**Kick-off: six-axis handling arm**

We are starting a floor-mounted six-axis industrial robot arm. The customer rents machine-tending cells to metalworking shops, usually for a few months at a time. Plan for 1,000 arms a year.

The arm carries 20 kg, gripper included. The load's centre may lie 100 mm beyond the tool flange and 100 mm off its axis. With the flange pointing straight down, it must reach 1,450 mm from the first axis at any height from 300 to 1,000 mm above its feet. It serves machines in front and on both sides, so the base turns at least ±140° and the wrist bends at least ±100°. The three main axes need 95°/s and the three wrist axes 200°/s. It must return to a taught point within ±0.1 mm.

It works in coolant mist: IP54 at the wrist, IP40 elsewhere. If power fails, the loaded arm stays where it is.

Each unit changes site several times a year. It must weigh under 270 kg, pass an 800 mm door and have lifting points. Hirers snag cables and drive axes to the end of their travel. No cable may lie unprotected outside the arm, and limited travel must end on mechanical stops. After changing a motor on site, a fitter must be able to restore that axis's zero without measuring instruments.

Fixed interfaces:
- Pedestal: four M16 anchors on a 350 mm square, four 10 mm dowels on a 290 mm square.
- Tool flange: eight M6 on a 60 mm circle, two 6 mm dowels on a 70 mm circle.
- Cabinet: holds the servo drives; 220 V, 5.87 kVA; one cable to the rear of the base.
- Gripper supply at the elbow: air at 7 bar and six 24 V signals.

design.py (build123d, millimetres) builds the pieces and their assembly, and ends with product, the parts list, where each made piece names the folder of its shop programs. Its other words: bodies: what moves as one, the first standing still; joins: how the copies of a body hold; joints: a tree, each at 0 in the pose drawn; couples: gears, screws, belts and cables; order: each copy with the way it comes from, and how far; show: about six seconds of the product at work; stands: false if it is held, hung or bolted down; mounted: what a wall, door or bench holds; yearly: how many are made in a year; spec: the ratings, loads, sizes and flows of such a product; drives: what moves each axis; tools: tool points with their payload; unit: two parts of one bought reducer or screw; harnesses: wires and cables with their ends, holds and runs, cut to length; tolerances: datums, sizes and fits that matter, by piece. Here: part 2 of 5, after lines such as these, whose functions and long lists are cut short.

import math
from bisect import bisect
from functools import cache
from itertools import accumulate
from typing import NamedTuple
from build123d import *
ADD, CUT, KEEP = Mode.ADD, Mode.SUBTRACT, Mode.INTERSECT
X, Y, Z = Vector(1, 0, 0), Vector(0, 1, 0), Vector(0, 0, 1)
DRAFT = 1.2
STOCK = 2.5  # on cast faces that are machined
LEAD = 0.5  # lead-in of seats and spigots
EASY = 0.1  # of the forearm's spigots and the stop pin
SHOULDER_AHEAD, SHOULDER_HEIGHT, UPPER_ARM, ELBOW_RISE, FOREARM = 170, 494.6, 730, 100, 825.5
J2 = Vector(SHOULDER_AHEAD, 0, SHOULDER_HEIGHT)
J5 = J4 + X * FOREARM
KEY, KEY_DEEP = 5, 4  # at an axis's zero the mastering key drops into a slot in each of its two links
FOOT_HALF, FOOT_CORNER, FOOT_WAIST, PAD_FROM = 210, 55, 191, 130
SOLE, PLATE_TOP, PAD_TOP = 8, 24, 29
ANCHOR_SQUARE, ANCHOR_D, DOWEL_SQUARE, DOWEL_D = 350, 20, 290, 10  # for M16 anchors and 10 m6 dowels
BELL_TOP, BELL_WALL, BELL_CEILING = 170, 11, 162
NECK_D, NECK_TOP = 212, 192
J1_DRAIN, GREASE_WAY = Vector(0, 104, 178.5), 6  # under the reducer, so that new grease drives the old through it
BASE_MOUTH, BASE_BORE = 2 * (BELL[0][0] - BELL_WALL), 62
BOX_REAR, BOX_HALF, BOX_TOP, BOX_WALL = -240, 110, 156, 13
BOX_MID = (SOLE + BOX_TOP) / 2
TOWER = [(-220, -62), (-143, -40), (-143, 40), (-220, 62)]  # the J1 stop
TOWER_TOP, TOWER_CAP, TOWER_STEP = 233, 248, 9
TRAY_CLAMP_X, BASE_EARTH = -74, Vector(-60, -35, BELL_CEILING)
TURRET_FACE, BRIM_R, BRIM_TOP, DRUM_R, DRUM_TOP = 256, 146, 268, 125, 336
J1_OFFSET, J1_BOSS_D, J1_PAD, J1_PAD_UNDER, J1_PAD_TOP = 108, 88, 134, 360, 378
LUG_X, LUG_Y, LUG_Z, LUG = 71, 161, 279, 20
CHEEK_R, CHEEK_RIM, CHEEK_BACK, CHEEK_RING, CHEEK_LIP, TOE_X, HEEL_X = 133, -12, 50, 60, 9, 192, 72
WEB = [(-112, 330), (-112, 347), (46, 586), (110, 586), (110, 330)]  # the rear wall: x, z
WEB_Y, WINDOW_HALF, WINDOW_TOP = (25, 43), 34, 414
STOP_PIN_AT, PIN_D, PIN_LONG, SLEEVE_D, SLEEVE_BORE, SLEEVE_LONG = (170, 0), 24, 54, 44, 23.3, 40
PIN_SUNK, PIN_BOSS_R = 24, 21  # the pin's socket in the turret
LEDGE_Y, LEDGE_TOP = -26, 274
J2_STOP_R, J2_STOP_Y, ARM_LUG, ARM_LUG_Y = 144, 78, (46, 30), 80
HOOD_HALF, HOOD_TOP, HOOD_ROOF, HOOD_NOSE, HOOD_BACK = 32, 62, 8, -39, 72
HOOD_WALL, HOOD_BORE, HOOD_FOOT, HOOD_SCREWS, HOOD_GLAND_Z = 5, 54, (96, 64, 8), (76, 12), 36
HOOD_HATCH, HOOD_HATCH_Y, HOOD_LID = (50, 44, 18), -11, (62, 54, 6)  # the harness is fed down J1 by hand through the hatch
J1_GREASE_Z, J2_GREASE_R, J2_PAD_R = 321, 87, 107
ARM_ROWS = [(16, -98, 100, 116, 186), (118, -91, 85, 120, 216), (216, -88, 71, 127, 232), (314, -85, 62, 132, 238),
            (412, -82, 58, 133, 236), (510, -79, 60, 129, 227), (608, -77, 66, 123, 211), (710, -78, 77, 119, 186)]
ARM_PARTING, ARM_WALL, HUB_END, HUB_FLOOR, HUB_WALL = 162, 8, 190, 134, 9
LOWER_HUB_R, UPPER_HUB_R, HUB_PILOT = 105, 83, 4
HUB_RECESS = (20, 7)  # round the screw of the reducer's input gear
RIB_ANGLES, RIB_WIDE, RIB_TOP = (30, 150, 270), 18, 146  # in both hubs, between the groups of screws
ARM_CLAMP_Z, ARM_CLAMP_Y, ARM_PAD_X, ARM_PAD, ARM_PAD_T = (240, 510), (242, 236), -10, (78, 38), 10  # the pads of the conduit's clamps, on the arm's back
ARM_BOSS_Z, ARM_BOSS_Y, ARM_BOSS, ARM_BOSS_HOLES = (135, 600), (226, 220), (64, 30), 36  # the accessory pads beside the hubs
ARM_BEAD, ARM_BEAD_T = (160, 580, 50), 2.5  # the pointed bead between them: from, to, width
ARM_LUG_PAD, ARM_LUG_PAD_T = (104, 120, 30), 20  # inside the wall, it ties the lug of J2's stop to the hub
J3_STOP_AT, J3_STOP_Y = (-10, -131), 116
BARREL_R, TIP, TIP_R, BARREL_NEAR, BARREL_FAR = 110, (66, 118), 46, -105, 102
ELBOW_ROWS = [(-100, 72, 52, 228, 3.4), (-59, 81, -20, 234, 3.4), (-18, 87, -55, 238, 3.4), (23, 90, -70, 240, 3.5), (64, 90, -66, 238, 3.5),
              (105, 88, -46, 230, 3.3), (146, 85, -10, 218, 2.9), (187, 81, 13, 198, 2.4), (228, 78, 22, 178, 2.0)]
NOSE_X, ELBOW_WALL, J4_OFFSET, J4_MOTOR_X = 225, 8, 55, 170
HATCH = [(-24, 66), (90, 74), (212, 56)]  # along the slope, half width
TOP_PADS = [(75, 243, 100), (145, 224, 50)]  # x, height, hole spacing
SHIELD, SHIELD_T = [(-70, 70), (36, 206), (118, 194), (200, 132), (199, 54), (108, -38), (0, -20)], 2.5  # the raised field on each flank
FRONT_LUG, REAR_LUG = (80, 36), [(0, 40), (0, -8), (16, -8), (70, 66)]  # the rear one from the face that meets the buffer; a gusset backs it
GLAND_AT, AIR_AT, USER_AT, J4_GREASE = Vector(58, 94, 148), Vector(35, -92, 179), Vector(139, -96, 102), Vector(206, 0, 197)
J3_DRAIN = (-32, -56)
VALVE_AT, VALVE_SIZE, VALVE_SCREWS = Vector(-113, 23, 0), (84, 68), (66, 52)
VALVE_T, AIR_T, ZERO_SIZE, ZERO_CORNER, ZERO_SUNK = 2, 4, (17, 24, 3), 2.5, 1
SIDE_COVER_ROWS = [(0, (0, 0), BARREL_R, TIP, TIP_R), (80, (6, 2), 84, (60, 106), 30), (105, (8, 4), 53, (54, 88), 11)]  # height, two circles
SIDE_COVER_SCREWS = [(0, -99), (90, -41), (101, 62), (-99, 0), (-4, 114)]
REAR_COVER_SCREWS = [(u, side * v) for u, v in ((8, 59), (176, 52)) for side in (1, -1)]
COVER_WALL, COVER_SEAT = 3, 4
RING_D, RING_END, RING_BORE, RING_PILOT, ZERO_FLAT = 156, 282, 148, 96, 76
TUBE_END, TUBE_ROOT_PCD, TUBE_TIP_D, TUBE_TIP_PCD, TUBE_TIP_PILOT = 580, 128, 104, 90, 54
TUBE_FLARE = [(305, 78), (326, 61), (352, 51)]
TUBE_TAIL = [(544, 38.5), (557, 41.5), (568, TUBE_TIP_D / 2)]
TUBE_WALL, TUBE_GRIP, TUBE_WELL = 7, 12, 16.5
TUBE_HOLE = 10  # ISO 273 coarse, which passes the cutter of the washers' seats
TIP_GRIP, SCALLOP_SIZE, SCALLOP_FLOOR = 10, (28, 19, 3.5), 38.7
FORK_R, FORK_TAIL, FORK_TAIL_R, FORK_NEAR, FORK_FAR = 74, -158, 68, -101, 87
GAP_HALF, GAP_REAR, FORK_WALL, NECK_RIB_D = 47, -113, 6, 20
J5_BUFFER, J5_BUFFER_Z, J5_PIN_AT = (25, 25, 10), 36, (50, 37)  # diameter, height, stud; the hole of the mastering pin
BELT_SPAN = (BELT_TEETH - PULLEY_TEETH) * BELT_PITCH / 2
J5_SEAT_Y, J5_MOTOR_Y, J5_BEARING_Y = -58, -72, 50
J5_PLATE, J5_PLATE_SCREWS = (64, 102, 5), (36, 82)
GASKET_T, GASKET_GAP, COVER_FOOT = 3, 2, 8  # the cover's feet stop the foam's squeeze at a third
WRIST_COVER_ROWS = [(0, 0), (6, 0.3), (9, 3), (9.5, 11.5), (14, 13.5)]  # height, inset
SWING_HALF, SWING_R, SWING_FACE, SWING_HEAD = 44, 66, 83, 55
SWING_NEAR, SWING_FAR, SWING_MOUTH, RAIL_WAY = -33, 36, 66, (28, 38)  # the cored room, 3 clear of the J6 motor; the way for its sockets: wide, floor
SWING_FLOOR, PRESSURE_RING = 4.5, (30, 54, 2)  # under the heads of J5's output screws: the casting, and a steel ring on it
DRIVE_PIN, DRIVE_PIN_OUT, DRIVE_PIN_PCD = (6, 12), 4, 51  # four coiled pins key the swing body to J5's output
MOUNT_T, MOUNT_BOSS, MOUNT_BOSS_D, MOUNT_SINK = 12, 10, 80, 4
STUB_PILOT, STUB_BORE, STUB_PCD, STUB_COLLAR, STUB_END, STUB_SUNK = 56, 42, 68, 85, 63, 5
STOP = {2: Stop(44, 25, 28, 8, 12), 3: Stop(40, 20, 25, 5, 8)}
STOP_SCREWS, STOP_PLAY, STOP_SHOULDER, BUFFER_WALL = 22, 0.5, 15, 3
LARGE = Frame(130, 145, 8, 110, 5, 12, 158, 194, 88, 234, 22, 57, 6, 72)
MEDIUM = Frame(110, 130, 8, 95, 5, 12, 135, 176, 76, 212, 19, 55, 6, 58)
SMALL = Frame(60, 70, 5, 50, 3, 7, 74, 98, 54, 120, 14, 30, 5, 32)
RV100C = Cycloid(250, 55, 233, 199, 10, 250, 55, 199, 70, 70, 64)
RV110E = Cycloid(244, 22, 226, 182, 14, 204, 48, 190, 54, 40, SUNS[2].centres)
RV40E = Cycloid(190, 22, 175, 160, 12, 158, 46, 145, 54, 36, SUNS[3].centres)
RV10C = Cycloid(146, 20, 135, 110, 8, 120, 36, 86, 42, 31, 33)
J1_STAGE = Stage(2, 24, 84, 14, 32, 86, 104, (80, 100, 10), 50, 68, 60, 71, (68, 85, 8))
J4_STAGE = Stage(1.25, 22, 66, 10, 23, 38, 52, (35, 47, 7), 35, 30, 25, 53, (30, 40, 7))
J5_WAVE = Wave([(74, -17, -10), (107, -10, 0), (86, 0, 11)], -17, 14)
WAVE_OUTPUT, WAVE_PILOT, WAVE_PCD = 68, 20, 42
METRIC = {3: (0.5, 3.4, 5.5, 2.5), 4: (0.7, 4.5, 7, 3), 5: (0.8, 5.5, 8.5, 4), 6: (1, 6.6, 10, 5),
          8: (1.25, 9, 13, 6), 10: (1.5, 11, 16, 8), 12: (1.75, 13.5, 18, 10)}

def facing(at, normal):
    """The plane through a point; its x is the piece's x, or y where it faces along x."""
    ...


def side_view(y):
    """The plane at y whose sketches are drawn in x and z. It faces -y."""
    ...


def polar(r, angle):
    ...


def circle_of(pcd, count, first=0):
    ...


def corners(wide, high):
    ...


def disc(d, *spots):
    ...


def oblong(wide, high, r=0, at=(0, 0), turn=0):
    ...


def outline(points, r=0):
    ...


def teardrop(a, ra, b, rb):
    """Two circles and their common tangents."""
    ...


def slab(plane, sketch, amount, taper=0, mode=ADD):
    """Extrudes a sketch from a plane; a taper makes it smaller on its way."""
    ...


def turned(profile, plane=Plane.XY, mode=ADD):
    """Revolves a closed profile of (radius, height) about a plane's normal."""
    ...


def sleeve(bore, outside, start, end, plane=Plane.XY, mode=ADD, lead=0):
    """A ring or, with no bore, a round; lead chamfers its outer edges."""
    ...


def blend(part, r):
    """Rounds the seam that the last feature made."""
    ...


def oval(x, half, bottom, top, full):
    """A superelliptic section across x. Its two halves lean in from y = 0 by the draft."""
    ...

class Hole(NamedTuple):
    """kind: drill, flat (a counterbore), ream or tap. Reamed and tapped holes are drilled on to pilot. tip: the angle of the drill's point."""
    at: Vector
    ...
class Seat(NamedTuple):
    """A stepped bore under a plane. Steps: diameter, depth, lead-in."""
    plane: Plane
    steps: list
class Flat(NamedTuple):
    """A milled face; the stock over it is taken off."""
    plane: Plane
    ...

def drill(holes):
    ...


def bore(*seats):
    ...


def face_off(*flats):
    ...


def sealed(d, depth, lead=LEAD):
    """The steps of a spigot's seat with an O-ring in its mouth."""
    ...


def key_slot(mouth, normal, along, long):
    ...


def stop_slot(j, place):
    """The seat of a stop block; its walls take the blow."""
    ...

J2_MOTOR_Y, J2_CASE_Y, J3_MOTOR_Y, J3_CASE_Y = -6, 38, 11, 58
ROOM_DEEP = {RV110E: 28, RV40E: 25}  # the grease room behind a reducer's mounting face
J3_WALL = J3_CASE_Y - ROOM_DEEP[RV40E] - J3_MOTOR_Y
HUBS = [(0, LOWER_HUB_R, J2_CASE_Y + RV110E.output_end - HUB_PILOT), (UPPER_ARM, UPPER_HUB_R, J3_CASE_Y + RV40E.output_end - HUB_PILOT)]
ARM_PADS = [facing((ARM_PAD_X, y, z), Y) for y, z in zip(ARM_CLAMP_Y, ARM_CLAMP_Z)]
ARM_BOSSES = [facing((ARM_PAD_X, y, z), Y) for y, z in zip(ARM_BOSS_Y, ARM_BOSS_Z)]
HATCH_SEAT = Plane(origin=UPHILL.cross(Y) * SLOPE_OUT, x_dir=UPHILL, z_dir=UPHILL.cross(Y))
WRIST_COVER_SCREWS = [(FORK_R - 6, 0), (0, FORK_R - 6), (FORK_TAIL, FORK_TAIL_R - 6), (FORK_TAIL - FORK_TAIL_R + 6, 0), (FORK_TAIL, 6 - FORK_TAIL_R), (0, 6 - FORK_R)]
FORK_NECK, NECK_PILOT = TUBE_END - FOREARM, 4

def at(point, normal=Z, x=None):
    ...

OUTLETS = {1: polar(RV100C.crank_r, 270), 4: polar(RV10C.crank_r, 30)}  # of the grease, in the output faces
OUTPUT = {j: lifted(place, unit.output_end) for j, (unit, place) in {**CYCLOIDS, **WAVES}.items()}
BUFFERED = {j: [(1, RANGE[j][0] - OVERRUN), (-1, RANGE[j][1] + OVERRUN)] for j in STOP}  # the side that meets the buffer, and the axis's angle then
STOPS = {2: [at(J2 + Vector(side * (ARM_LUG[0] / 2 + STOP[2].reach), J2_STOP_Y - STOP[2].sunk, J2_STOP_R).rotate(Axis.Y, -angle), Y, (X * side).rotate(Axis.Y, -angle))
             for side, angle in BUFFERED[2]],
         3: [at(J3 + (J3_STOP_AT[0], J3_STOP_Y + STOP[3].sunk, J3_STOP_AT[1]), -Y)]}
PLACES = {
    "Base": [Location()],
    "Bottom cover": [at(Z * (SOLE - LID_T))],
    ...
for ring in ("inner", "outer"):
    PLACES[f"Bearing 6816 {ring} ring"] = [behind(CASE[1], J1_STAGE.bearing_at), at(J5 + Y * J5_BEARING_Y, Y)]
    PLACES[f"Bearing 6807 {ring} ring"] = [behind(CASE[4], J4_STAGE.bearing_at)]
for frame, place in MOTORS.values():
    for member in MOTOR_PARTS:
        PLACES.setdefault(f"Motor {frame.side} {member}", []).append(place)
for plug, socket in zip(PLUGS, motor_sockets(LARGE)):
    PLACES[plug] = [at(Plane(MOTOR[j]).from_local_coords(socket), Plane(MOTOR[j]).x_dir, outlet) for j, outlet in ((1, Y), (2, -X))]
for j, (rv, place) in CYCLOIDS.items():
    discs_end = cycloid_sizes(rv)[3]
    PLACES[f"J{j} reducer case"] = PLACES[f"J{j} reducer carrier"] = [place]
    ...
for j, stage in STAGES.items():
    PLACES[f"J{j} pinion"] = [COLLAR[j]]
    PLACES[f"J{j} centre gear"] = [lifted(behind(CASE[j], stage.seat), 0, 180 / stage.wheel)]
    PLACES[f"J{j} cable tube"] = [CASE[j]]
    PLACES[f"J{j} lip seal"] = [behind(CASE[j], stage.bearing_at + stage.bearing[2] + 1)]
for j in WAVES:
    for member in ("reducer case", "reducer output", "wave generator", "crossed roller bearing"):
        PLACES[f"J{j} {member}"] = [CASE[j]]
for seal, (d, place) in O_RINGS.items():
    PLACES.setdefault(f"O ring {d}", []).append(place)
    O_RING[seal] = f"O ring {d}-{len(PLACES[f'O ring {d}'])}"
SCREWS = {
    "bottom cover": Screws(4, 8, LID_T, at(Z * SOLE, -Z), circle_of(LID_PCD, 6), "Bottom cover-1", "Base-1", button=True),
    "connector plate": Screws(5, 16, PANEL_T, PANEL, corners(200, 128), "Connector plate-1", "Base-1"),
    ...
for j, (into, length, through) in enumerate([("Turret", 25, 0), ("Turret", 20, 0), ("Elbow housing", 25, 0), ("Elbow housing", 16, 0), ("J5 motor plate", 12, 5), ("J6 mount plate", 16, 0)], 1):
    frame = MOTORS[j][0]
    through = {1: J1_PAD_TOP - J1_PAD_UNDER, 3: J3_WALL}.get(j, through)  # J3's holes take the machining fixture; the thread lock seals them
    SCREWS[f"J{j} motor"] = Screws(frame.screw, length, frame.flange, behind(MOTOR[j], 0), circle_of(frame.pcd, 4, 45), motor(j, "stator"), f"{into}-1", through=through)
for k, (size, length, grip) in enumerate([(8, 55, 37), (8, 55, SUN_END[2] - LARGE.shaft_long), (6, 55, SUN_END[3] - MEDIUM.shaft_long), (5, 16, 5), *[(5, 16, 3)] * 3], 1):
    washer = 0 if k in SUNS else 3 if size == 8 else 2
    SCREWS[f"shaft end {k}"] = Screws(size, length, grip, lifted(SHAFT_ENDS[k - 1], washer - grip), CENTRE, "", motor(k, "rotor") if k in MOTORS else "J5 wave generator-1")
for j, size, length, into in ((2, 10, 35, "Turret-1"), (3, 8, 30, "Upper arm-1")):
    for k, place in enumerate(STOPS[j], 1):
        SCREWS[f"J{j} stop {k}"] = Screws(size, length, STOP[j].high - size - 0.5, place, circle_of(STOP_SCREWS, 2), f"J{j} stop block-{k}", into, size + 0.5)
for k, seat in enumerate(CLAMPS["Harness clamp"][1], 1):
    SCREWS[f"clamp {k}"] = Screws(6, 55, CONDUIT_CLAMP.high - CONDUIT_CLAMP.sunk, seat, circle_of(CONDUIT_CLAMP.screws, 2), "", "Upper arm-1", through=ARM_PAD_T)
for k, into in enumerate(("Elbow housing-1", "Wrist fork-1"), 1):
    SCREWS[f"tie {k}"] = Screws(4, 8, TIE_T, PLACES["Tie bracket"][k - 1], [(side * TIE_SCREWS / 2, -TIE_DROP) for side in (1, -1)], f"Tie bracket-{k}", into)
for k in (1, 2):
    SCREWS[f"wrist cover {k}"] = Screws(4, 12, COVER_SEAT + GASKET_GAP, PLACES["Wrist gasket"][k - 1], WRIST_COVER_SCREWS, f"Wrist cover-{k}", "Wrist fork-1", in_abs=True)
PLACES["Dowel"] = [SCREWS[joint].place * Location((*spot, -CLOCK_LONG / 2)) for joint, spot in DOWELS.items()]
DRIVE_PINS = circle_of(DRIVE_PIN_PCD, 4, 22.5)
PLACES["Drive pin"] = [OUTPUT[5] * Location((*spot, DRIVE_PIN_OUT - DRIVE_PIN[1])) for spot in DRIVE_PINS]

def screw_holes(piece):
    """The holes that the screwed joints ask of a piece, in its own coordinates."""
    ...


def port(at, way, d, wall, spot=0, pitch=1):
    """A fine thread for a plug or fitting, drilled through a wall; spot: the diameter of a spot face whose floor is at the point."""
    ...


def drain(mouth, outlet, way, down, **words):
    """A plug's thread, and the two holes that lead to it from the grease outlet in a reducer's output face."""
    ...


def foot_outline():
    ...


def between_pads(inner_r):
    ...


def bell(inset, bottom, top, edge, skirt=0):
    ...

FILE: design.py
def foot_plate():
    with BuildPart() as part:
        for height in (PAD_TOP + STOCK, -STOCK):
            slab(Plane.XY.offset(SOLE), foot_outline(), height - SOLE, DRAFT)
        slab(Plane.XY.offset(SOLE), between_pads(12), -20, mode=CUT)
        slab(Plane.XY.offset(PLATE_TOP), between_pads(24), 20, mode=CUT)
    return part.part


@cache
def base_body():
    rear, foot = BOX_REAR - 2 * STOCK, foot_plate()
    with BuildPart() as part:
        bell(0, SOLE, BELL_TOP, 6, 9)
        box = slab(Plane.XY.offset(SOLE), oblong(-rear, 2 * BOX_HALF + 4, at=(rear / 2, 0)), BOX_TOP - SOLE, DRAFT, Mode.PRIVATE)
        add(box.fillet(7, box.edges().filter_by(Axis.X).group_by(Axis.Z)[-1]))
        blend(part, 5)
        add(foot)
        slab(Plane.XY.offset(BOX_TOP - 1), outline(TOWER, 12), TOWER_TOP - BOX_TOP + 1, 2)
        blend(part, 4)
        slab(Plane.XY.offset(TOWER_TOP), outline([(x + math.copysign(TOWER_STEP + 2, -180 - x), y - math.copysign(TOWER_STEP, y)) for x, y in TOWER], 5), TOWER_CAP - TOWER_TOP, 3)
        slab(Plane.XY.offset(BELL_TOP), disc(NECK_D), NECK_TOP + STOCK - BELL_TOP, 2)
    return part.part.clean()


@cache
def base_room():
    with BuildPart() as part:
        bell(BELL_WALL, SOLE, BELL_CEILING - STOCK, 12)
        slab(facing((BOX_REAR - 10, 0, BOX_MID), X), oblong(2 * (BOX_HALF - BOX_WALL), BOX_TOP - SOLE - 2 * BOX_WALL, 22), 200)
        slab(Plane.XY.offset(BOX_MID), oblong(50, 64, 12, at=(-183, 0)), TOWER_TOP - 6 - BOX_MID, 2)
        slab(Plane.XY.offset(BOX_MID), disc(BASE_BORE - 2 * STOCK), NECK_TOP + 10 - BOX_MID, DRAFT)
    return part.part.clean()


def cheek_outline(inset):
    centre, r = Vector(J2.X, J2.Z), CHEEK_R - inset
    toe, heel = Vector(TOE_X - inset * 0.6, TURRET_FACE - STOCK + inset * 1.6), Vector(HEEL_X + inset, DRUM_TOP)
    touches = [centre + polar(r, math.degrees(math.atan2((p - centre).Y, (p - centre).X) + side * math.acos(r / (p - centre).length))) for p, side in ((toe, 1), (heel, -1))]
    with BuildSketch() as sketch:
        with BuildLine():
            Polyline(touches[1], heel, (heel.X, toe.Y), toe, touches[0])
            ThreePointArc(touches[0], centre + (0, r), touches[1])
        make_face()
    return sketch.sketch


def reducer_room(rv, plane, deep):
    """The drafted pocket in which a reducer's seat is cut."""
    rim, seat, floor = rv.outside / 2 + 1 - STOCK, rv.spigot / 2 - 5, -ROOM_DEEP[rv]
    turned([(0, floor), (seat - 5, floor), (seat - 1, floor + 4), (seat, STOCK), (rim - deep / 30, STOCK), (rim, deep), (0, deep)], plane, CUT)


@cache
def turret_body():
    under, centre = TURRET_FACE - STOCK, (J2.X, J2.Z)
    with BuildPart() as part:
        slab(side_view(WEB_Y[0]), outline(WEB, 6), WEB_Y[0] - WEB_Y[1], 2)
        slab(side_view(WEB_Y[0]), outline([*WEB[:3], (80, WEB[2][1]), (80, WEB[2][1] - 10), (WEB[2][0] + 6, WEB[2][1] - 10), (WEB[1][0] + 10, WEB[1][1] - 3), (WEB[0][0] + 10, WEB[0][1])]), 12, 2)
        slab(side_view(WEB_Y[0]), oblong(124, 9, at=(0, WINDOW_TOP + 7)), 10, 2)
        slab(side_view(0), oblong(2 * WINDOW_HALF, 200, 26, at=(0, WINDOW_TOP - 100)), -CHEEK_BACK, mode=CUT)
        slab(side_view(0), cheek_outline(0), -CHEEK_BACK, DRAFT)
        slab(side_view(0), cheek_outline(0), -CHEEK_RIM, 5)
        slab(side_view(CHEEK_RIM), cheek_outline(CHEEK_LIP), CHEEK_RIM + 1, 12, CUT)
        slab(side_view(CHEEK_BACK), disc(2 * CHEEK_R - 3, centre), CHEEK_BACK - CHEEK_RING, 3)
        slab(side_view(0), oblong(J1_PAD + 4, J1_PAD + 4, 10, at=centre), STOCK - J2_MOTOR_Y, 5)
        slab(side_view(0), oblong(56, 30, 15, at=(J2.X + J2_GREASE_R - 13, J2.Z)), STOCK - J2_MOTOR_Y, 5)
        turned([(0, under), (BRIM_R, under), (BRIM_R, BRIM_TOP - 4), (BRIM_R - 3, BRIM_TOP - 1), (DRUM_R + 5, BRIM_TOP), (DRUM_R, BRIM_TOP + 6),
                (DRUM_R, DRUM_TOP - 3), (DRUM_R - 3, DRUM_TOP), (0, DRUM_TOP)])
        turned([(0, BRIM_TOP - 2), (J1_BOSS_D / 2 - 9, BRIM_TOP - 2), (J1_BOSS_D / 2 - 2, BRIM_TOP + 4), (J1_BOSS_D / 2, BRIM_TOP + 12),
                (J1_BOSS_D / 2, J1_PAD_UNDER), (0, J1_PAD_UNDER)], facing(-Y * J1_OFFSET, Z))
        slab(Plane.XY.offset(J1_PAD_UNDER), oblong(J1_PAD, J1_PAD, 9, at=(0, -J1_OFFSET)), J1_PAD_TOP + STOCK - J1_PAD_UNDER)
        for x, y in corners(2 * LUG_X, 2):
            slab(side_view(y * 85), oblong(LUG + 3, LUG + 6, 5, at=(x, LUG_Z - 2)), -y * (LUG_Y - 85), DRAFT)
        slab(facing(X * 92, X), outline([(0, DRUM_TOP - 4), (0, 416), (-6, 412), (-66, DRUM_TOP - 4)]), 9)
        blend(part, 3)
        for place in STOPS[2]:
            root = Plane(place).offset(WEB_Y[0] + 5 - place.position.Y)
            slab(root, oblong(STOP[2].long + STOP_SHOULDER, STOP[2].wide + 9, 6, at=(STOP_SHOULDER / 2, 0)), J2_STOP_Y + STOCK - root.origin.Y, DRAFT)
        slab(side_view(0), outline([(DRUM_R - 10, under), (TOE_X - 1, under), (TOE_X + 8, LEDGE_TOP), (DRUM_R - 10, LEDGE_TOP)], 3), -LEDGE_Y, 2)
        turned([(0, LEDGE_TOP - 4), (PIN_BOSS_R, LEDGE_TOP - 4), (PIN_BOSS_R, TURRET_FACE + PIN_SUNK), (PIN_BOSS_R / 2, TURRET_FACE + 2 * PIN_SUNK), (0, TURRET_FACE + 2 * PIN_SUNK + 3)],
               facing(STOP_PIN_AT, Z))  # round the stop pin's socket
        reducer_room(RV110E, facing(J2 + Y * J2_CASE_Y, Y), CHEEK_RING - J2_CASE_Y)
    return part.part.clean()


@cache
def turret_room():
    """The J1 gear case, with the bores for the cable tube and the pinion."""
    with BuildPart() as part:
        slab(Plane.XY.offset(TURRET_FACE - 10), disc(RV100C.spigot - 9), J1_STAGE.bearing_at + 10, DRAFT)
        tube, lip = (J1_STAGE.tube - 1) / 2, HOOD_BORE / 2
        turned([(0, TURRET_FACE), (tube, TURRET_FACE), (tube, DRUM_TOP - 10), (lip, DRUM_TOP - 4), (lip, DRUM_TOP - 2), (lip + 2, DRUM_TOP), (lip + 2, DRUM_TOP + 10), (0, DRUM_TOP + 10)])
        sleeve(0, 60, TURRET_FACE + 16, J1_PAD_TOP + 10, facing(-Y * J1_OFFSET, Z), lead=3)
    return part.part.clean()


def arm_section(z, rear, front, inner, outer, wall):
    """A flat inner face, drafted flanks and a crowned back, all joined by chamfers."""
    rear, front, inner, outer = rear + wall, front - wall, inner + wall, outer - wall
    near, far, lean = 15 - wall / 2, (outer - ARM_PARTING) / 2, 0.8
    flank = [(near + lean, inner), (lean, inner + near), (0, ARM_PARTING), (lean, outer - far), (30 - wall / 2, outer)]
    with BuildSketch() as sketch:
        add(outline([*((front - u, y) for u, y in flank), *((rear + u, y) for u, y in flank[::-1])]))
        fillet([v for v in sketch.vertices() if v.Y < ARM_PARTING - 1], 10 - wall / 2)
        fillet([v for v in sketch.vertices() if v.Y > ARM_PARTING + 1], far * 1.1)
    return Plane.XY.offset(z) * sketch.face()


def bead_outline():
    start, end, wide = ARM_BEAD
    with BuildSketch() as sketch:
        with BuildLine():
            for side in (1, -1):
                ThreePointArc((ARM_PAD_X, start), (ARM_PAD_X + side * wide / 2, (start + end) / 2), (ARM_PAD_X, end))
        make_face()
        fillet(sketch.vertices(), 2)
    return sketch.sketch


@cache
def arm_body():
    with BuildPart() as part:
        loft([arm_section(*row, 0) for row in ARM_ROWS])
        for z, r, start in HUBS:
            lean = math.tan(math.radians(DRAFT))
            turned([(0, start), (r - lean * (ARM_PARTING - start), start), (r, ARM_PARTING), (r - 1, HUB_END - 3), (r - 4, HUB_END), (0, HUB_END)], facing(Z * z, Y))
        slab(side_view(130), oblong(*ARM_LUG, 6, at=(0, J2_STOP_R)), 130 - ARM_LUG_Y, 2)
        blend(part, 6)
        slab(side_view(130), oblong(66, 34, 10, at=(J3_STOP_AT[0], UPPER_ARM + J3_STOP_AT[1])), 130 - J3_STOP_Y + STOCK, 5)
        blend(part, 4)
        for pads, size, stock in ((ARM_PADS, ARM_PAD, 0), (ARM_BOSSES, ARM_BOSS, STOCK)):
            for pad in pads:
                slab(pad.offset(-36), oblong(size[0] + 4, size[1] + 4, 10), 36 + stock, 3)
                blend(part, 3)
        skin = loft([Pos(Y * ARM_BEAD_T) * arm_section(*row, 0) for row in ARM_ROWS], mode=Mode.PRIVATE)
        add(skin & slab(side_view(ARM_PARTING), bead_outline(), -100, mode=Mode.PRIVATE))
    return part.part.clean()


@cache
def arm_room():
    with BuildPart() as part:
        loft([arm_section(*row, ARM_WALL) for row in ARM_ROWS])
        for z, r, _ in HUBS:
            slab(side_view(HUB_FLOOR + 3), disc(2 * r + 4, (0, z)), 40, mode=CUT)
            turned([(0, HUB_FLOOR), (r - HUB_WALL - 8, HUB_FLOOR), (r - HUB_WALL - 2, HUB_FLOOR + 6), (r - HUB_WALL + 1, 240), (0, 240)], facing(Z * z, Y))
            for angle in RIB_ANGLES:
                x, up = polar(r / 2 + 4, angle)
                slab(side_view(HUB_FLOOR - 1), oblong(r - 18, RIB_WIDE, 4, at=(x, z + up), turn=angle), HUB_FLOOR - 1 - RIB_TOP, 5, CUT)
        for pad in ARM_PADS:
            slab(pad.offset(-36), oblong(ARM_PAD[0] - 8, ARM_PAD[1] - 12, 6), 36 - ARM_PAD_T, 3)
        slab(side_view(120), oblong(*ARM_LUG_PAD, at=(0, J2_STOP_R)), -ARM_LUG_PAD_T, 45, CUT)
        slab(side_view(120), oblong(48, 26, 10, at=(J3_STOP_AT[0], UPPER_ARM + J3_STOP_AT[1])), -25, 5, CUT)
    return part.part.clean()


def hatch_outline(inset, top_inset=0):
    (u0, v0), (u1, v1), (u2, v2) = HATCH
    half = [(u0 + inset, v0 - inset), (u1, v1 - inset), (u2 - inset - top_inset, v2 - inset)]
    with BuildSketch() as sketch:
        add(outline([*((u, -v) for u, v in half), *half[::-1]]))
        fillet([v for v in sketch.vertices() if abs(v.X - u1) > 1], max(24 - inset / 2, 10))
        fillet([v for v in sketch.vertices() if abs(v.X - u1) < 1], 250)
    return sketch.sketch


def elbow_lugs():
    """Each lug is drawn where it meets the buffer squarely, and turned back by the axis's travel."""
    (x, z), reach, (long, wide) = J3_STOP_AT, STOP[3].reach, FRONT_LUG
    lugs = [oblong(long, wide, wide / 2, at=(x + reach + wide / 2, z + (long - wide) / 2 - 2), turn=90), outline([(x - reach - u, z + v) for u, v in REAR_LUG], 5)]
    return [lug.rotate(Axis.Z, -angle) - disc(2 * BARREL_R - 22) for lug, (_, angle) in zip(lugs, BUFFERED[3])]


@cache
def elbow_body():
    grow = -BARREL_NEAR * math.tan(math.radians(DRAFT))
    with BuildPart() as part:
        loft([oval(*row) for row in ELBOW_ROWS])
        sleeve(0, 2 * BARREL_R - 1, -130, 130, Plane((0, 0, 0), -Z, Y))
        blend(part, 20)
        slab(side_view(BARREL_FAR - 1), oblong(600, 600), BARREL_FAR - BARREL_NEAR - 2, mode=KEEP)
        skin = loft([oval(x, half + SHIELD_T, bottom - SHIELD_T, top + SHIELD_T, full) for x, half, bottom, top, full in ELBOW_ROWS], mode=Mode.PRIVATE)
        for side in (1, -1):
            add(skin & slab(side_view(-30 * side), outline(SHIELD, 30), side * 70, 5, Mode.PRIVATE))
        split(bisect_by=HATCH_SEAT.offset(-3), keep=Keep.BOTTOM)
        slab(HATCH_SEAT.offset(STOCK), hatch_outline(0), -24, 5)
        slab(side_view(0), teardrop((0, 0), BARREL_R + grow, TIP, TIP_R + grow), STOCK - BARREL_NEAR, DRAFT)
        slab(side_view(0), disc(2 * (BARREL_R + grow)), -BARREL_FAR, DRAFT)
        slab(side_view(-60), outline([(90, 34), (166, 84), (166, 128), (90, 128)], 12), -60 - USER_AT.Y + STOCK, 8)
        slab(side_view(60), disc(66, (GLAND_AT.X, GLAND_AT.Z)), 60 - GLAND_AT.Y - STOCK, 5)
        for x, top, spacing in TOP_PADS:
            slab(Plane.XY.offset(top - 40), oblong(spacing + 30, 30, 15, at=(x, 0), turn=90), 40 + STOCK, 3)
            blend(part, 4)
        sleeve(0, 50, 172, NOSE_X - 4, facing(Z * (J4_GREASE.Z - 23), X), lead=3)
        slab(side_view(-60), disc(42, (AIR_AT.X, AIR_AT.Z)), -60 - AIR_AT.Y + STOCK, 2)
        for side in (1, -1):
            slab(side_view(0), oblong(20, VALVE_SIZE[1] + 4, 3, at=(VALVE_AT.X - STOCK + 10, 0)), side * (VALVE_SIZE[0] / 2 + 1) - VALVE_AT.Y, DRAFT)
        for lug in elbow_lugs():
            slab(side_view(84), lug, -28, 2)
        reducer_room(RV40E, facing(Y * J3_CASE_Y, Y), BARREL_FAR - J3_CASE_Y)
    return part.part.clean()


@cache
def elbow_room():
    wall = ELBOW_WALL
    with BuildPart() as part:
        loft([oval(x, half - wall, bottom + wall + 2, top - wall, full) for x, half, bottom, top, full in ELBOW_ROWS])
        split(bisect_by=facing(X * (J4_MOTOR_X - 2), X), keep=Keep.BOTTOM)
        split(bisect_by=HATCH_SEAT.offset(-16), keep=Keep.BOTTOM)
        slab(side_view(J3_MOTOR_Y), teardrop((0, 0), BARREL_R - wall + 2, TIP, TIP_R - wall + 2), J3_MOTOR_Y - BARREL_NEAR - 18, DRAFT)
        slab(side_view(-60), teardrop((0, 0), BARREL_R - 17, TIP, TIP_R - 17), 60, DRAFT)
        slab(HATCH_SEAT.offset(10), hatch_outline(16), -34)
        turned([(0, J3_MOTOR_Y - STOCK), (BARREL_R - 24, J3_MOTOR_Y - STOCK), (BARREL_R - 3, J3_CASE_Y - 12), (BARREL_R - 1, BARREL_FAR), (0, BARREL_FAR)], facing((0, 0, 0), Y), CUT)
        x, top, spacing = TOP_PADS[1]
        slab(Plane.XY.offset(top), disc(16, (x, spacing / 2), (x, -spacing / 2)), -21, 3, CUT)
        sleeve(0, J4_STAGE.tube - 3, J4_MOTOR_X - 10, NOSE_X, facing(Z * ELBOW_RISE, X))
        slab(facing((NOSE_X + 10, 0, ELBOW_RISE), X), disc(RV10C.spigot - 5), -10 - J4_STAGE.bearing_at, DRAFT)
    return part.part.clean()


def tube_wall(inset, start, end):
    """The forearm's outside, or with an inset its bore, about z."""
    flare, tail = ([(r - inset, x) for x, r in curve] for curve in (TUBE_FLARE, TUBE_TAIL))
    with BuildSketch(Plane.XZ) as sketch:
        with BuildLine():
            if inset:
                Polyline((0, start), (RING_PILOT / 2 - STOCK, start), flare[2], (tail[0][0], tail[0][1] - 10), (TUBE_TIP_PILOT / 2 - STOCK, tail[1][1]),
                         (TUBE_TIP_PILOT / 2 - STOCK, end), (0, end), close=True)
            else:
                Polyline(tail[2], (tail[2][0], end), (0, end), (0, start), (flare[0][0], start), flare[0])
                ThreePointArc(*flare)
                Line(flare[2], tail[0])
                ThreePointArc(*tail)
        make_face()
        if not inset:
            fillet([v for v in sketch.vertices() if any(abs(v.Y - x) < 0.1 for x in (flare[0][1], tail[2][1]))], 8)
    revolve(sketch.sketch, Axis.Z)


@cache
def tube_body():
    with BuildPart() as part:
        tube_wall(0, RING_END - STOCK, TUBE_END + STOCK)
    return part.part.clean()


@cache
def tube_room():
    with BuildPart() as part:
        tube_wall(TUBE_WALL, RING_END - 10, TUBE_END + 10)
    return part.part.clean()


def fork_outline(inset=0):
    return teardrop((0, 0), FORK_R - inset, (FORK_TAIL, 0), FORK_TAIL_R - inset)


@cache
def fork_body():
    neck = TUBE_END - FOREARM
    with BuildPart() as part:
        slab(side_view(0), fork_outline(-2), STOCK - FORK_NEAR, DRAFT)
        slab(side_view(0), fork_outline(-2), -STOCK - FORK_FAR, DRAFT)
        turned([(0, neck - 4 - STOCK), (TUBE_TIP_PILOT / 2 + STOCK, neck - 4 - STOCK), (TUBE_TIP_PILOT / 2 + STOCK, neck - STOCK), (TUBE_TIP_D / 2, neck - STOCK),
                (TUBE_TIP_D / 2, neck + 60), (0, neck + 60)], facing((0, 0, 0), X))
        blend(part, 5)
        for side in (1, -1):
            sleeve(0, NECK_RIB_D, neck + 1, neck + 64, facing(Z * side * TUBE_TIP_PCD / 2, X), lead=4)
    return part.part.clean()

@cache
def fork_gap():
    with BuildPart() as part:
        slab(Plane.XY.offset(-FORK_R - 10), oblong(FORK_R + 20 - GAP_REAR, 2 * GAP_HALF, 3, at=((FORK_R + 20 + GAP_REAR) / 2, 0)), 2 * FORK_R + 20)
    return part.part.clean()


@cache
def fork_room():
    """The belt's side, the cable's side, the motor's room between them, and the bore along J5."""
    bosses = disc(15, *WRIST_COVER_SCREWS)
    with BuildPart() as part:
        slab(side_view(FORK_NEAR - 10), fork_outline(FORK_WALL - 1), FORK_NEAR - 10 - J5_SEAT_Y + 2)
        slab(side_view(J5_MOTOR_Y - 2), oblong(140, 200, at=(GAP_REAR + 5 - 70, 0)), -30, mode=CUT)
        slab(side_view(FORK_FAR + 10), fork_outline(FORK_WALL - 1), FORK_FAR + 10 - J5_BEARING_Y - 10)
        slab(side_view(FORK_NEAR - 10), bosses, FORK_NEAR - FORK_FAR - 20, mode=CUT)
        motor_room = fork_outline(FORK_WALL + 9) & oblong(140, 200, at=(GAP_REAR - FORK_WALL - 70, 0))
        slab(side_view(J5_MOTOR_Y + 12), motor_room, J5_MOTOR_Y - J5_BEARING_Y)
        slab(side_view(J5_MOTOR_Y + 12), fork_outline(FORK_WALL) & oblong(140, 200, at=(GAP_REAR - FORK_WALL - 70, 0)), J5_MOTOR_Y + 12 - J5_BEARING_Y)
        slab(side_view(J5_MOTOR_Y - 5), oblong(74, 66, 4, at=(GAP_REAR - FORK_WALL - 37, 0)), -20)
        sleeve(0, J5_WAVE.case[2][0] - 2 * STOCK, J5_SEAT_Y - 3, J5_BEARING_Y + 11, facing((0, 0, 0), Y))
        slab(facing(X * GAP_REAR, X), disc(14, (0, J5_BUFFER_Z), (0, -J5_BUFFER_Z)), -J5_BUFFER[2] - 1, mode=CUT)
    return part.part.clean()


def swing_outline(r, half, front):
    start = polar(r, 82)
    with BuildSketch() as sketch:
        with BuildLine():
            ThreePointArc(start, (-r, 0), (start[0], -start[1]))
            Polyline((start[0], -start[1]), (front, -half), (front, half), start)
        make_face()
    return sketch.sketch


@cache
def swing_body():
    with BuildPart() as part:
        for side in (1, -1):
            slab(side_view(0), swing_outline(SWING_R, SWING_HEAD + 0.5, SWING_FACE + STOCK + 1), side * (SWING_HALF + STOCK), DRAFT)
    return part.part.clean()


@cache
def swing_room():
    with BuildPart() as part:
        slab(side_view(SWING_NEAR), swing_outline(SWING_R - 7, 38, SWING_FACE - 16), SWING_NEAR - SWING_FAR)
        slab(facing((SWING_FACE + 10, (SWING_NEAR + SWING_FAR) / 2, 0), X), oblong(SWING_FAR - SWING_NEAR, SWING_MOUTH, 6), -30)
        slab(facing((SWING_FACE + 10, RAIL_WAY[1] / 2, 0), X), oblong(*RAIL_WAY[::-1], 3), -SWING_FACE - 54)
    return part.part.clean()


@cache
def hood_body(wall=0):
    """A tunnel, low enough to slide in through the window of the turret's wall."""
    nose, back, top = HOOD_NOSE + wall, HOOD_BACK + STOCK + 1 - 2 * wall, HOOD_TOP + (-HOOD_ROOF if wall else STOCK)
    with BuildPart() as part:
        slab(Plane.XY.offset(-STOCK), oblong(2 * (HOOD_HALF - wall), back - nose, 7, at=(0, (nose + back) / 2)), top + STOCK, DRAFT)
        if not wall:
            slab(Plane.XY.offset(-STOCK), oblong(*HOOD_FOOT[:2], 10, at=(0, HOOD_BACK + 8)), HOOD_FOOT[2] + STOCK, DRAFT)
    return part.part.clean()


# ======== Moulded covers: each one's body, and the room inside it

def wells(spots, d, floor, high, flare):
    """Cuts the flared wells in which a cover's screws sit."""
    for spot in spots:
        turned([(0, floor), (d / 2, floor), (d / 2 + (high - floor) * math.tan(math.radians(flare)), high), (0, high)], facing(spot, Z), CUT)


@cache
def side_cover_body(wall=0):
    with BuildPart() as part:
        insets = (wall * 1.04, wall * 0.9, wall * 0.4)
        drops = (0, wall * 0.5, wall)
        loft([Plane.XY.offset(z - drop) * teardrop(a, ra - inset, b, rb - inset).face() for (z, a, ra, b, rb), inset, drop in zip(SIDE_COVER_ROWS, insets, drops)], ruled=True)
        fillet([e for e in part.edges() if e.bounding_box().size.Z < 0.1 and e.center().Z > 1], 5 - wall)
        wells(SIDE_COVER_SCREWS, 22 + 2 * wall, COVER_SEAT if not wall else -1, 110, 1.5)
    return part.part.clean()


@cache
def rear_cover_body(wall=0):
    """A low skirt, on it a hump whose crown falls toward the barrel, and along the hump a raised spine."""
    (u0, _), _, (u2, _) = HATCH
    with BuildPart() as part:
        loft([Plane.XY.offset(z) * hatch_outline(inset + wall * 1.1, back).face() for z, inset, back in ((1, 7, 0), (62, 28, 14))], ruled=True)
        with BuildSketch(Plane.XZ) as crown:
            with BuildLine():
                ThreePointArc((u0, 22 - wall), (125, 49 - wall), (u2, 39 - wall))
                Polyline((u2, 39 - wall), (u2, 70), (u0, 70), (u0, 22 - wall))
            make_face()
        extrude(crown.sketch, amount=100, both=True, mode=CUT)
        fillet(part.faces().sort_by(Axis.Z)[-1].edges(), 15 - wall)
        loft([Plane.XY.offset(z) * hatch_outline(inset + wall).face() for z, inset in ((0, 0), (14 - wall / 2, 1.5), (19 - wall, 7 - wall / 2))], ruled=True)
        with BuildSketch(Plane.XZ) as back:
            with BuildLine():
                ridge = ThreePointArc((u0, 27 - wall), (90, 53 - wall), (168, 53 - wall))
                TangentArc(ridge @ 1, (u2 - 4 - wall, 13), tangent=ridge % 1)
                Polyline((u2 - 4 - wall, 13), (u2 - 4 - wall, 5), (u0, 5), (u0, 27 - wall))
            make_face()
        spine = extrude(back.sketch, amount=50, both=True, mode=Mode.PRIVATE) & slab(Plane.XY, oblong(2 * (u2 - u0 - 5 - wall), 70 - 2 * wall, 16 - wall, at=(u2, 0)), 60, 8, Mode.PRIVATE)
        add(spine.fillet(4 - wall, [edge for edge in spine.edges() if edge.bounding_box().min.Z > 12 and abs(edge.center().Y) > 1 and edge.bounding_box().size.X > 30]))
        wells(REAR_COVER_SCREWS, 20 + 2 * wall, COVER_SEAT if not wall else -1, 70, 1.5)
    return part.part.clean()


@cache
def wrist_cover_body(wall=0):
    with BuildPart() as part:
        shifts = ((0, 1), (0.4, 1), (1, 0.4), (1, 0.65), (1, 0.65))  # of each row, down and in, by the wall
        loft([Plane.XY.offset(z - wall * down) * fork_outline(inset + wall * inward).face() for (z, inset), (down, inward) in zip(WRIST_COVER_ROWS, shifts)], ruled=True)
        fillet(part.faces().sort_by(Axis.Z)[-1].edges(), 4 - wall)
        wells(WRIST_COVER_SCREWS, 8.6 + 2 * wall, COVER_SEAT if not wall else -1, 20, 3)
    return part.part.clean()


# ======== Machined castings

BASE_FLATS = {
    "soles": Flat(facing((0, 0, 0), -Z), 2 * FOOT_HALF + 10, 2 * FOOT_HALF + 10),
    "neck": Flat(facing(Z * NECK_TOP, Z), NECK_D + 10, NECK_D + 10),
    "rear": Flat(facing((BOX_REAR, 0, BOX_MID), -X), 2 * BOX_HALF + 20, BOX_TOP + 10, over=3 * STOCK),
    **{f"pad {k}": Flat(facing((*spot, PAD_TOP), Z), 102, 102, 25) for k, spot in enumerate(corners(2 * PAD_FROM + 100, 2 * PAD_FROM + 100))},
}
BASE_SEAT = Seat(facing(Z * NECK_TOP, Z), [(RV100C.output, NECK_TOP - TURRET_FACE + RV100C.output_end, LEAD), (BASE_BORE, NECK_TOP - BELL_CEILING + 4, 0)])
BASE_SPOT = Seat(facing(Z * (BELL_CEILING - STOCK), -Z), [(170, STOCK, 0), (BASE_BORE, 2 * STOCK + 1, 3)])  # the chamfer spares the harness
BASE_KEY = key_slot((TOWER[1][0] - 22, 0, TOWER_CAP), Z, X, 28)
DRAIN_FLAT = Flat(facing((0, J1_DRAIN.Y, NECK_TOP), Y), 60, 2 * (NECK_TOP - BELL_TOP - 1))
BASE_HOLES = [*screw_holes("Base"), *drain(J1_DRAIN, Plane(OUTPUT[1]).from_local_coords(OUTLETS[1]), -Y, -Z),
              Hole(BASE_EARTH, Z, 5, 9, "tap", 0.8), *(Hole(Vector(spot), Z, ANCHOR_D, PAD_TOP + 3) for spot in corners(ANCHOR_SQUARE, ANCHOR_SQUARE)),
              *(Hole(Vector(spot), Z, DOWEL_D, PAD_TOP + 3, "ream") for spot in corners(DOWEL_SQUARE, DOWEL_SQUARE))]


def make_base():
    with BuildPart() as part:
        add(base_body())
        add(base_room(), mode=CUT)
        face_off(*BASE_FLATS.values(), BASE_KEY, DRAIN_FLAT)
        bore(BASE_SEAT, BASE_SPOT)
        drill(BASE_HOLES)
    return part.part


def gear_seat(stage, plane, wall):
    """The seats of a centre gear's bearing and of the cable tube's seal."""
    _, outside, wide = stage.bearing
    return Seat(plane.offset(-stage.bearing_at), [(outside, wide, LEAD), (outside - wide // 2, wide + 1, 0),
                                                  (stage.seal[1], wide + 1 + stage.seal[2], LEAD), (stage.tube + 2, wall + 1, 0)])


TURRET_FLATS = {
    "under": Flat(facing(Z * TURRET_FACE, -Z), 2 * TOE_X + 20, 2 * BRIM_R + 20),
    "J1 pad": Flat(facing((0, -J1_OFFSET, J1_PAD_TOP), Z), J1_PAD + 4, J1_PAD + 4),
    "J2 pad": Flat(facing(J2 + Y * J2_MOTOR_Y, -Y), 2 * J2_PAD_R, 2 * J2_PAD_R, J2_PAD_R),
    **{f"stop {k}": Flat(Plane(place * at((STOP_SHOULDER / 2, 0, STOP[2].sunk))), 64, 40) for k, place in enumerate(STOPS[2])},
}
TURRET_SLOTS = [stop_slot(2, place) for place in STOPS[2]]
TURRET_KEYS = {1: key_slot((2 - BRIM_R, 0, TURRET_FACE), -Z, X, 20), 2: key_slot(J2 + (0, CHEEK_RING, CHEEK_R - 6), Y, Z, 18)}
TURRET_SEATS = {
    "J1 case": Seat(facing(Z * TURRET_FACE, -Z), sealed(RV100C.spigot, RV100C.spigot_long + 1)),
    "J1 gear": gear_seat(J1_STAGE, facing(Z * TURRET_FACE, -Z), J1_STAGE.tube_end + 1 - J1_STAGE.bearing_at),
    "J1 motor": Seat(facing((0, -J1_OFFSET, J1_PAD_TOP), Z), sealed(LARGE.pilot, LARGE.pilot_long + 1, 0)),
    "J2 case": Seat(facing(J2 + Y * CHEEK_RING, Y), [(RV110E.outside + 2, CHEEK_RING - J2_CASE_Y, 0)]),
    "J2 spigot": Seat(facing(J2 + Y * J2_CASE_Y, Y), sealed(RV110E.spigot, RV110E.spigot_long + 1)),
    "J2 motor": Seat(facing(J2 + Y * J2_MOTOR_Y, -Y), sealed(LARGE.pilot, J2_CASE_Y - ROOM_DEEP[RV110E] - J2_MOTOR_Y + 1)),  # goes through, to be cut in line with the spigot's seat
}
TURRET_HOLES = [*screw_holes("Turret"), Hole(Vector(*STOP_PIN_AT, TURRET_FACE), Z, PIN_D, PIN_SUNK, "flat"),
                *(Hole(Vector(x, y * LUG_Y, LUG_Z), -Y * y, 10, 16, "tap", 1.5) for x, y in corners(2 * LUG_X, 2)),  # for transport brackets
                *port(PLACES["Grease plug"][0].position, Y, 10, 14, 16), *port(PLACES["Grease plug"][1].position, -Y, 10, 31, 16),
                Hole(PLACES["Grease plug"][2].position, Y, 10, 10, "tap", 1, 26)]
BRIM_HOLES = [Hole(Vector(*polar(BRIM_R - 9, angle), TURRET_FACE), Z, 6.6, 13) for angle in (-35, 40, 185)]  # for the machining fixture


def make_turret():
    with BuildPart() as part:
        add(turret_body())
        add(turret_room(), mode=CUT)
        face_off(*TURRET_FLATS.values())
        face_off(*TURRET_SLOTS, *TURRET_KEYS.values())
        bore(*TURRET_SEATS.values())
        drill([*TURRET_HOLES, *BRIM_HOLES])
    return part.part


ARM_SLOT = stop_slot(3, at(J2).inverse() * STOPS[3][0])
ARM_FLAT = Flat(ARM_SLOT.plane.offset(STOP[3].sunk), 68, 36)
ARM_KEYS = [key_slot((0, ARM_LUG_Y, J2_STOP_R), -Y, Z, ARM_LUG[1] + 4), key_slot((0, HUBS[1][2], UPPER_ARM + UPPER_HUB_R - 4), -Y, Z, 16)]
ARM_SEATS = [Seat(facing((0, start, z), -Y), [(rv.output, HUB_PILOT, LEAD)]) for (z, _, start), rv in zip(HUBS, (RV110E, RV40E))]
ARM_BOSS_FLATS = [Flat(pad, ARM_BOSS[0] + 4, ARM_BOSS[1] + 4) for pad in ARM_BOSSES]
ARM_RECESSES = [Hole(seat.plane.origin, Y, HUB_RECESS[0], HUB_PILOT + HUB_RECESS[1], tip=118) for seat in ARM_SEATS]
ARM_HOLES = [*screw_holes("Upper arm"), *(hole for z, _, start in HUBS for hole in port((0, HUB_FLOOR, z), -Y, 10, HUB_FLOOR - start)),
             *(Hole(pad.from_local_coords(spot), -Y, 6, 8, "tap", 1) for pad in ARM_BOSSES for spot in circle_of(ARM_BOSS_HOLES, 2)),
             *(Hole(Vector(side * 12, ARM_LUG_Y, J2_STOP_R + 3), Y, 5, 9, "tap", 0.8) for side in (1, -1))]  # the last two hold a mastering gauge


def make_upper_arm():
    with BuildPart() as part:
        add(arm_body())
        add(arm_room(), mode=CUT)
        face_off(ARM_FLAT, *ARM_BOSS_FLATS, *ARM_KEYS)
        face_off(ARM_SLOT)
        bore(*ARM_SEATS)
        drill([*ARM_HOLES, *ARM_RECESSES])
    return part.part


ELBOW_FLATS = {
    "side": Flat(facing((0, BARREL_NEAR, 25), -Y), 240, 300),
    "rear": Flat(HATCH_SEAT.shift_origin(HATCH_SEAT.from_local_coords((94, 0, 0))), 244, 154),
    "nose": Flat(facing((NOSE_X, 0, ELBOW_RISE), X), 180, 180),
    "J3 motor": Flat(facing(Y * J3_MOTOR_Y, -Y), 150, 150, 75),
    "J4 motor": Flat(facing((J4_MOTOR_X, 0, ELBOW_RISE + J4_OFFSET), -X), 66, 66, 10.5, 30),
    "gland": Flat(facing(GLAND_AT, Y), 64, 64, 32),
    "air": Flat(facing(AIR_AT, -Y), 42, 42, 21),
    "user": Flat(facing(USER_AT, -Y), 40, 40, 10),
    "valve": Flat(facing(VALVE_AT, -X), VALVE_SIZE[0] + 8, VALVE_SIZE[1] + 8),
    **{name: Flat(facing((NOSE_X, side * ZERO_FLAT, ELBOW_RISE), Y * side), 40, 60, 5, 6) for name, side in (("zero", -1), ("far zero", 1))},
    **{f"pad {k}": Flat(facing((x, 0, top), Z), 32, spacing + 36) for k, (x, top, spacing) in enumerate(TOP_PADS)},
}
ELBOW_KEY = key_slot((0, BARREL_FAR, BARREL_R - 7), Y, Z, 22)
ZERO_POCKET = Flat(facing((NOSE_X - 7, ZERO_SUNK - ZERO_FLAT, ELBOW_RISE), -Y), ZERO_SIZE[0] + 4 + EASY, ZERO_SIZE[1] + EASY, ZERO_CORNER)
ELBOW_SEATS = {
    "J3 case": Seat(facing(Y * BARREL_FAR, Y), [(RV40E.outside + 2, BARREL_FAR - J3_CASE_Y, 0)]),
    "J3 spigot": Seat(facing(Y * J3_CASE_Y, Y), sealed(RV40E.spigot, RV40E.spigot_long + 1)),
    "J3 motor": Seat(facing(Y * J3_MOTOR_Y, -Y), sealed(MEDIUM.pilot, J3_WALL + 1, 0)),  # goes through, to be bored in line with the spigot's seat
    "J4 case": Seat(facing((NOSE_X, 0, ELBOW_RISE), X), sealed(RV10C.spigot, RV10C.spigot_long + 1)),
    "J4 gear": gear_seat(J4_STAGE, facing((NOSE_X, 0, ELBOW_RISE), X), NOSE_X - J4_STAGE.bearing_at - J4_MOTOR_X + 2),
    "J4 motor": Seat(facing((J4_MOTOR_X, 0, ELBOW_RISE + J4_OFFSET), -X), [*sealed(SMALL.pilot, SMALL.pilot_long + 1, 0), (34, 43, 0)]),
}
ELBOW_HOLES = [*screw_holes("Elbow housing"), *port(J4_GREASE, -Z, 10, 26, 16), Hole(GLAND_AT, -Y, 32, 20, "tap", 1.5), Hole(AIR_AT, Y, 16, 28), Hole(USER_AT, Y, 17, 22),
               *port((J3_DRAIN[0], J3_MOTOR_Y, J3_DRAIN[1]), Y, 10, 22),
               *(Hole(Vector(x, side * spacing / 2, top), -Z, 8, 12, "tap", 1.25) for x, top, spacing in TOP_PADS for side in (1, -1))]


def make_elbow_housing():
    with BuildPart() as part:
        add(elbow_body())
        add(elbow_room(), mode=CUT)
        face_off(*ELBOW_FLATS.values())
        face_off(ELBOW_KEY, ZERO_POCKET)
        bore(*ELBOW_SEATS.values())
        drill(ELBOW_HOLES)
    return part.part


TUBE_SEATS = [Seat(facing(Z * RING_END, -Z), [(RING_PILOT, 14, LEAD)]), Seat(facing(Z * TUBE_END, Z), [(TUBE_TIP_PILOT, 30, LEAD)])]
TUBE_WELLS = [Hole(Vector(*spot, TUBE_FLARE[1][0] + 12), -Z, TUBE_WELL, TUBE_FLARE[1][0] + 12 - RING_END - TUBE_GRIP, "flat") for spot in SCREWS["tube root"].spots]
SCALLOPS = [Flat(Plane(Vector(spot).normalized() * SCALLOP_FLOOR + Z * (TUBE_END - TIP_GRIP - SCALLOP_SIZE[0] / 2), Z, Vector(spot)), *SCALLOP_SIZE, TUBE_TIP_D / 2 + 1 - SCALLOP_FLOOR)
            for spot in SCREWS["tube tip"].spots]
TUBE_HOLES = [*(Hole(Vector(*spot, RING_END), Z, TUBE_HOLE, TUBE_GRIP + 1) for spot in SCREWS["tube root"].spots),
              *(hole for hole in screw_holes("Forearm tube") if hole.d != METRIC[8][1])]


def make_forearm_tube():
    with BuildPart() as part:
        add(tube_body())
        add(tube_room(), mode=CUT)
        face_off(*(Flat(seat.plane, RING_D + 10, RING_D + 10) for seat in TUBE_SEATS), *SCALLOPS)
        bore(*TUBE_SEATS)
        drill([*TUBE_WELLS, *TUBE_HOLES])
    return part.part


FORK_FLATS = {
    "near": Flat(facing((FORK_TAIL / 2, FORK_NEAR, 0), -Y), 330, 170),
    "far": Flat(facing((FORK_TAIL / 2, FORK_FAR, 0), Y), 330, 170),
    "motor": Flat(facing((-BELT_SPAN, J5_MOTOR_Y, 0), -Y), J5_PLATE[0] + 8, J5_PLATE[1] + 4, 8),
    "pilot": Flat(facing(X * (FORK_NECK - NECK_PILOT), -X), 80, 80),
}
FORK_SEATS = {
    "reducer": Seat(facing(Y * (J5_SEAT_Y - 2), -Y), [(110, 2, 0), (J5_WAVE.case[2][0], 3 - GAP_HALF - J5_SEAT_Y, LEAD)]),
    # deeper than the bearing is wide: the reducer alone locates the swing body along J5
    "bearing": Seat(facing(Y * (J5_BEARING_Y + 10), Y), [(J1_STAGE.bearing[1], 10.5, LEAD), (J1_STAGE.bearing[1] - 5, J5_BEARING_Y + 11 - GAP_HALF, 0)]),
}
MASTER_AT, MASTER_DEEP = PLACES["Blanking screw"][0].position - J5, 1 - GAP_HALF - J5_SEAT_Y
MASTER_HOLES = [Hole(MASTER_AT - Y * 3, Y, 12, 3, "flat"), Hole(MASTER_AT, Y, 6, 7.5, "tap", 1, 9), Hole(MASTER_AT, Y, KEY, MASTER_DEEP, "ream", pilot=MASTER_DEEP)]
FORK_HOLES = [*screw_holes("Wrist fork"), Hole(X * (FORK_NECK - NECK_PILOT), X, 25, 12, "tap", 1.5, 33),
              *(Hole(buffer.position - J5, -X, 6, J5_BUFFER[2] + 3, "tap", 1) for buffer in PLACES["J5 buffer"]), *MASTER_HOLES]


def make_wrist_fork():
    with BuildPart() as part:
        add(fork_body())
        add([fork_room(), fork_gap()], mode=CUT)
        face_off(*FORK_FLATS.values())
        sleeve(TUBE_TIP_PILOT - EASY, TUBE_TIP_D + 10, FORK_NECK - 10, FORK_NECK, facing((0, 0, 0), X), CUT)
        bore(*FORK_SEATS.values())
        drill(FORK_HOLES)
    return part.part


SWING_FLATS = {"near": Flat(facing((10, -SWING_HALF, 0), -Y), 160, 140), "far": Flat(facing((10, SWING_HALF, 0), Y), 160, 140),
               "front": Flat(facing(X * SWING_FACE, X), 100, 120, over=STOCK + 2)}
SWING_OUTPUT = facing(-Y * SWING_HALF, Y)
SWING_SEATS = {"stub": Seat(facing(Y * SWING_HALF, Y), [(STUB_PILOT, 9, LEAD)]), "mount": Seat(facing(X * SWING_FACE, X), [(MOUNT_BOSS_D, MOUNT_BOSS + 1, LEAD)]),
               "ring": Seat(facing(Y * SWING_NEAR, Y), [(PRESSURE_RING[1] + 1, SWING_NEAR + SWING_HALF - SWING_FLOOR, 0)])}
SWING_HOLES = [*screw_holes("Swing body"), Hole(Y * SWING_NEAR, -Y, WAVE_PILOT, 13, "ream"), Hole(Vector(J5_PIN_AT[0], -SWING_HALF, J5_PIN_AT[1]), Y, KEY, 6, "ream"),
               *(Hole(SWING_OUTPUT.from_local_coords(spot), Y, d, SWING_FLOOR + 1) for d, spots in ((METRIC[6][1], SCREWS["J5 output"].spots), (DRIVE_PIN[0], DRIVE_PINS)) for spot in spots)]


def make_swing_body():
    with BuildPart() as part:
        add(swing_body())
        add(swing_room(), mode=CUT)
        face_off(*SWING_FLATS.values())
        bore(*SWING_SEATS.values())
        drill(SWING_HOLES)
    return part.part


HOOD_FLAT = Flat(facing(Y * HOOD_BACK / 2, -Z), HOOD_FOOT[0] + 4, 160)
HOOD_DECK = Flat(facing((0, (HOOD_NOSE + HOOD_BACK) / 2, HOOD_TOP), Z), 2 * HOOD_HALF, HOOD_BACK - HOOD_NOSE + 10)
HOOD_OPENING = Flat(facing((0, HOOD_HATCH_Y, HOOD_TOP - HOOD_ROOF - 1), Z), *HOOD_HATCH, HOOD_ROOF + 2)
HOOD_TOE = Flat(facing(Y * (HOOD_BACK + 8 + HOOD_FOOT[1] / 2 - 2), Y), HOOD_FOOT[0], 3 * HOOD_FOOT[2])
HOOD_HOLES = [*screw_holes("Cable hood"), Hole(Vector(0, HOOD_BACK + 4, HOOD_GLAND_Z), -Y, 44, 4, "flat"), Hole(Vector(0, HOOD_BACK, HOOD_GLAND_Z), -Y, 32, HOOD_WALL + 7, "tap", 1.5)]


def make_cable_hood():
    with BuildPart() as part:
        add(hood_body())
        add(hood_body(HOOD_WALL), mode=CUT)
        face_off(HOOD_FLAT, HOOD_TOE, HOOD_DECK, HOOD_OPENING)
        drill(HOOD_HOLES)
    return part.part


def cover(body, spots, size, feet=0):
    with BuildPart() as part:
        add(body())
        add(body(COVER_WALL), mode=CUT)
        if feet:
            slab(Plane.XY, disc(COVER_FOOT, *spots), -feet)
        slab(Plane.XY.offset(-feet), disc(METRIC[size][1], *spots), COVER_SEAT + feet, mode=CUT)
    return part.part.clean()
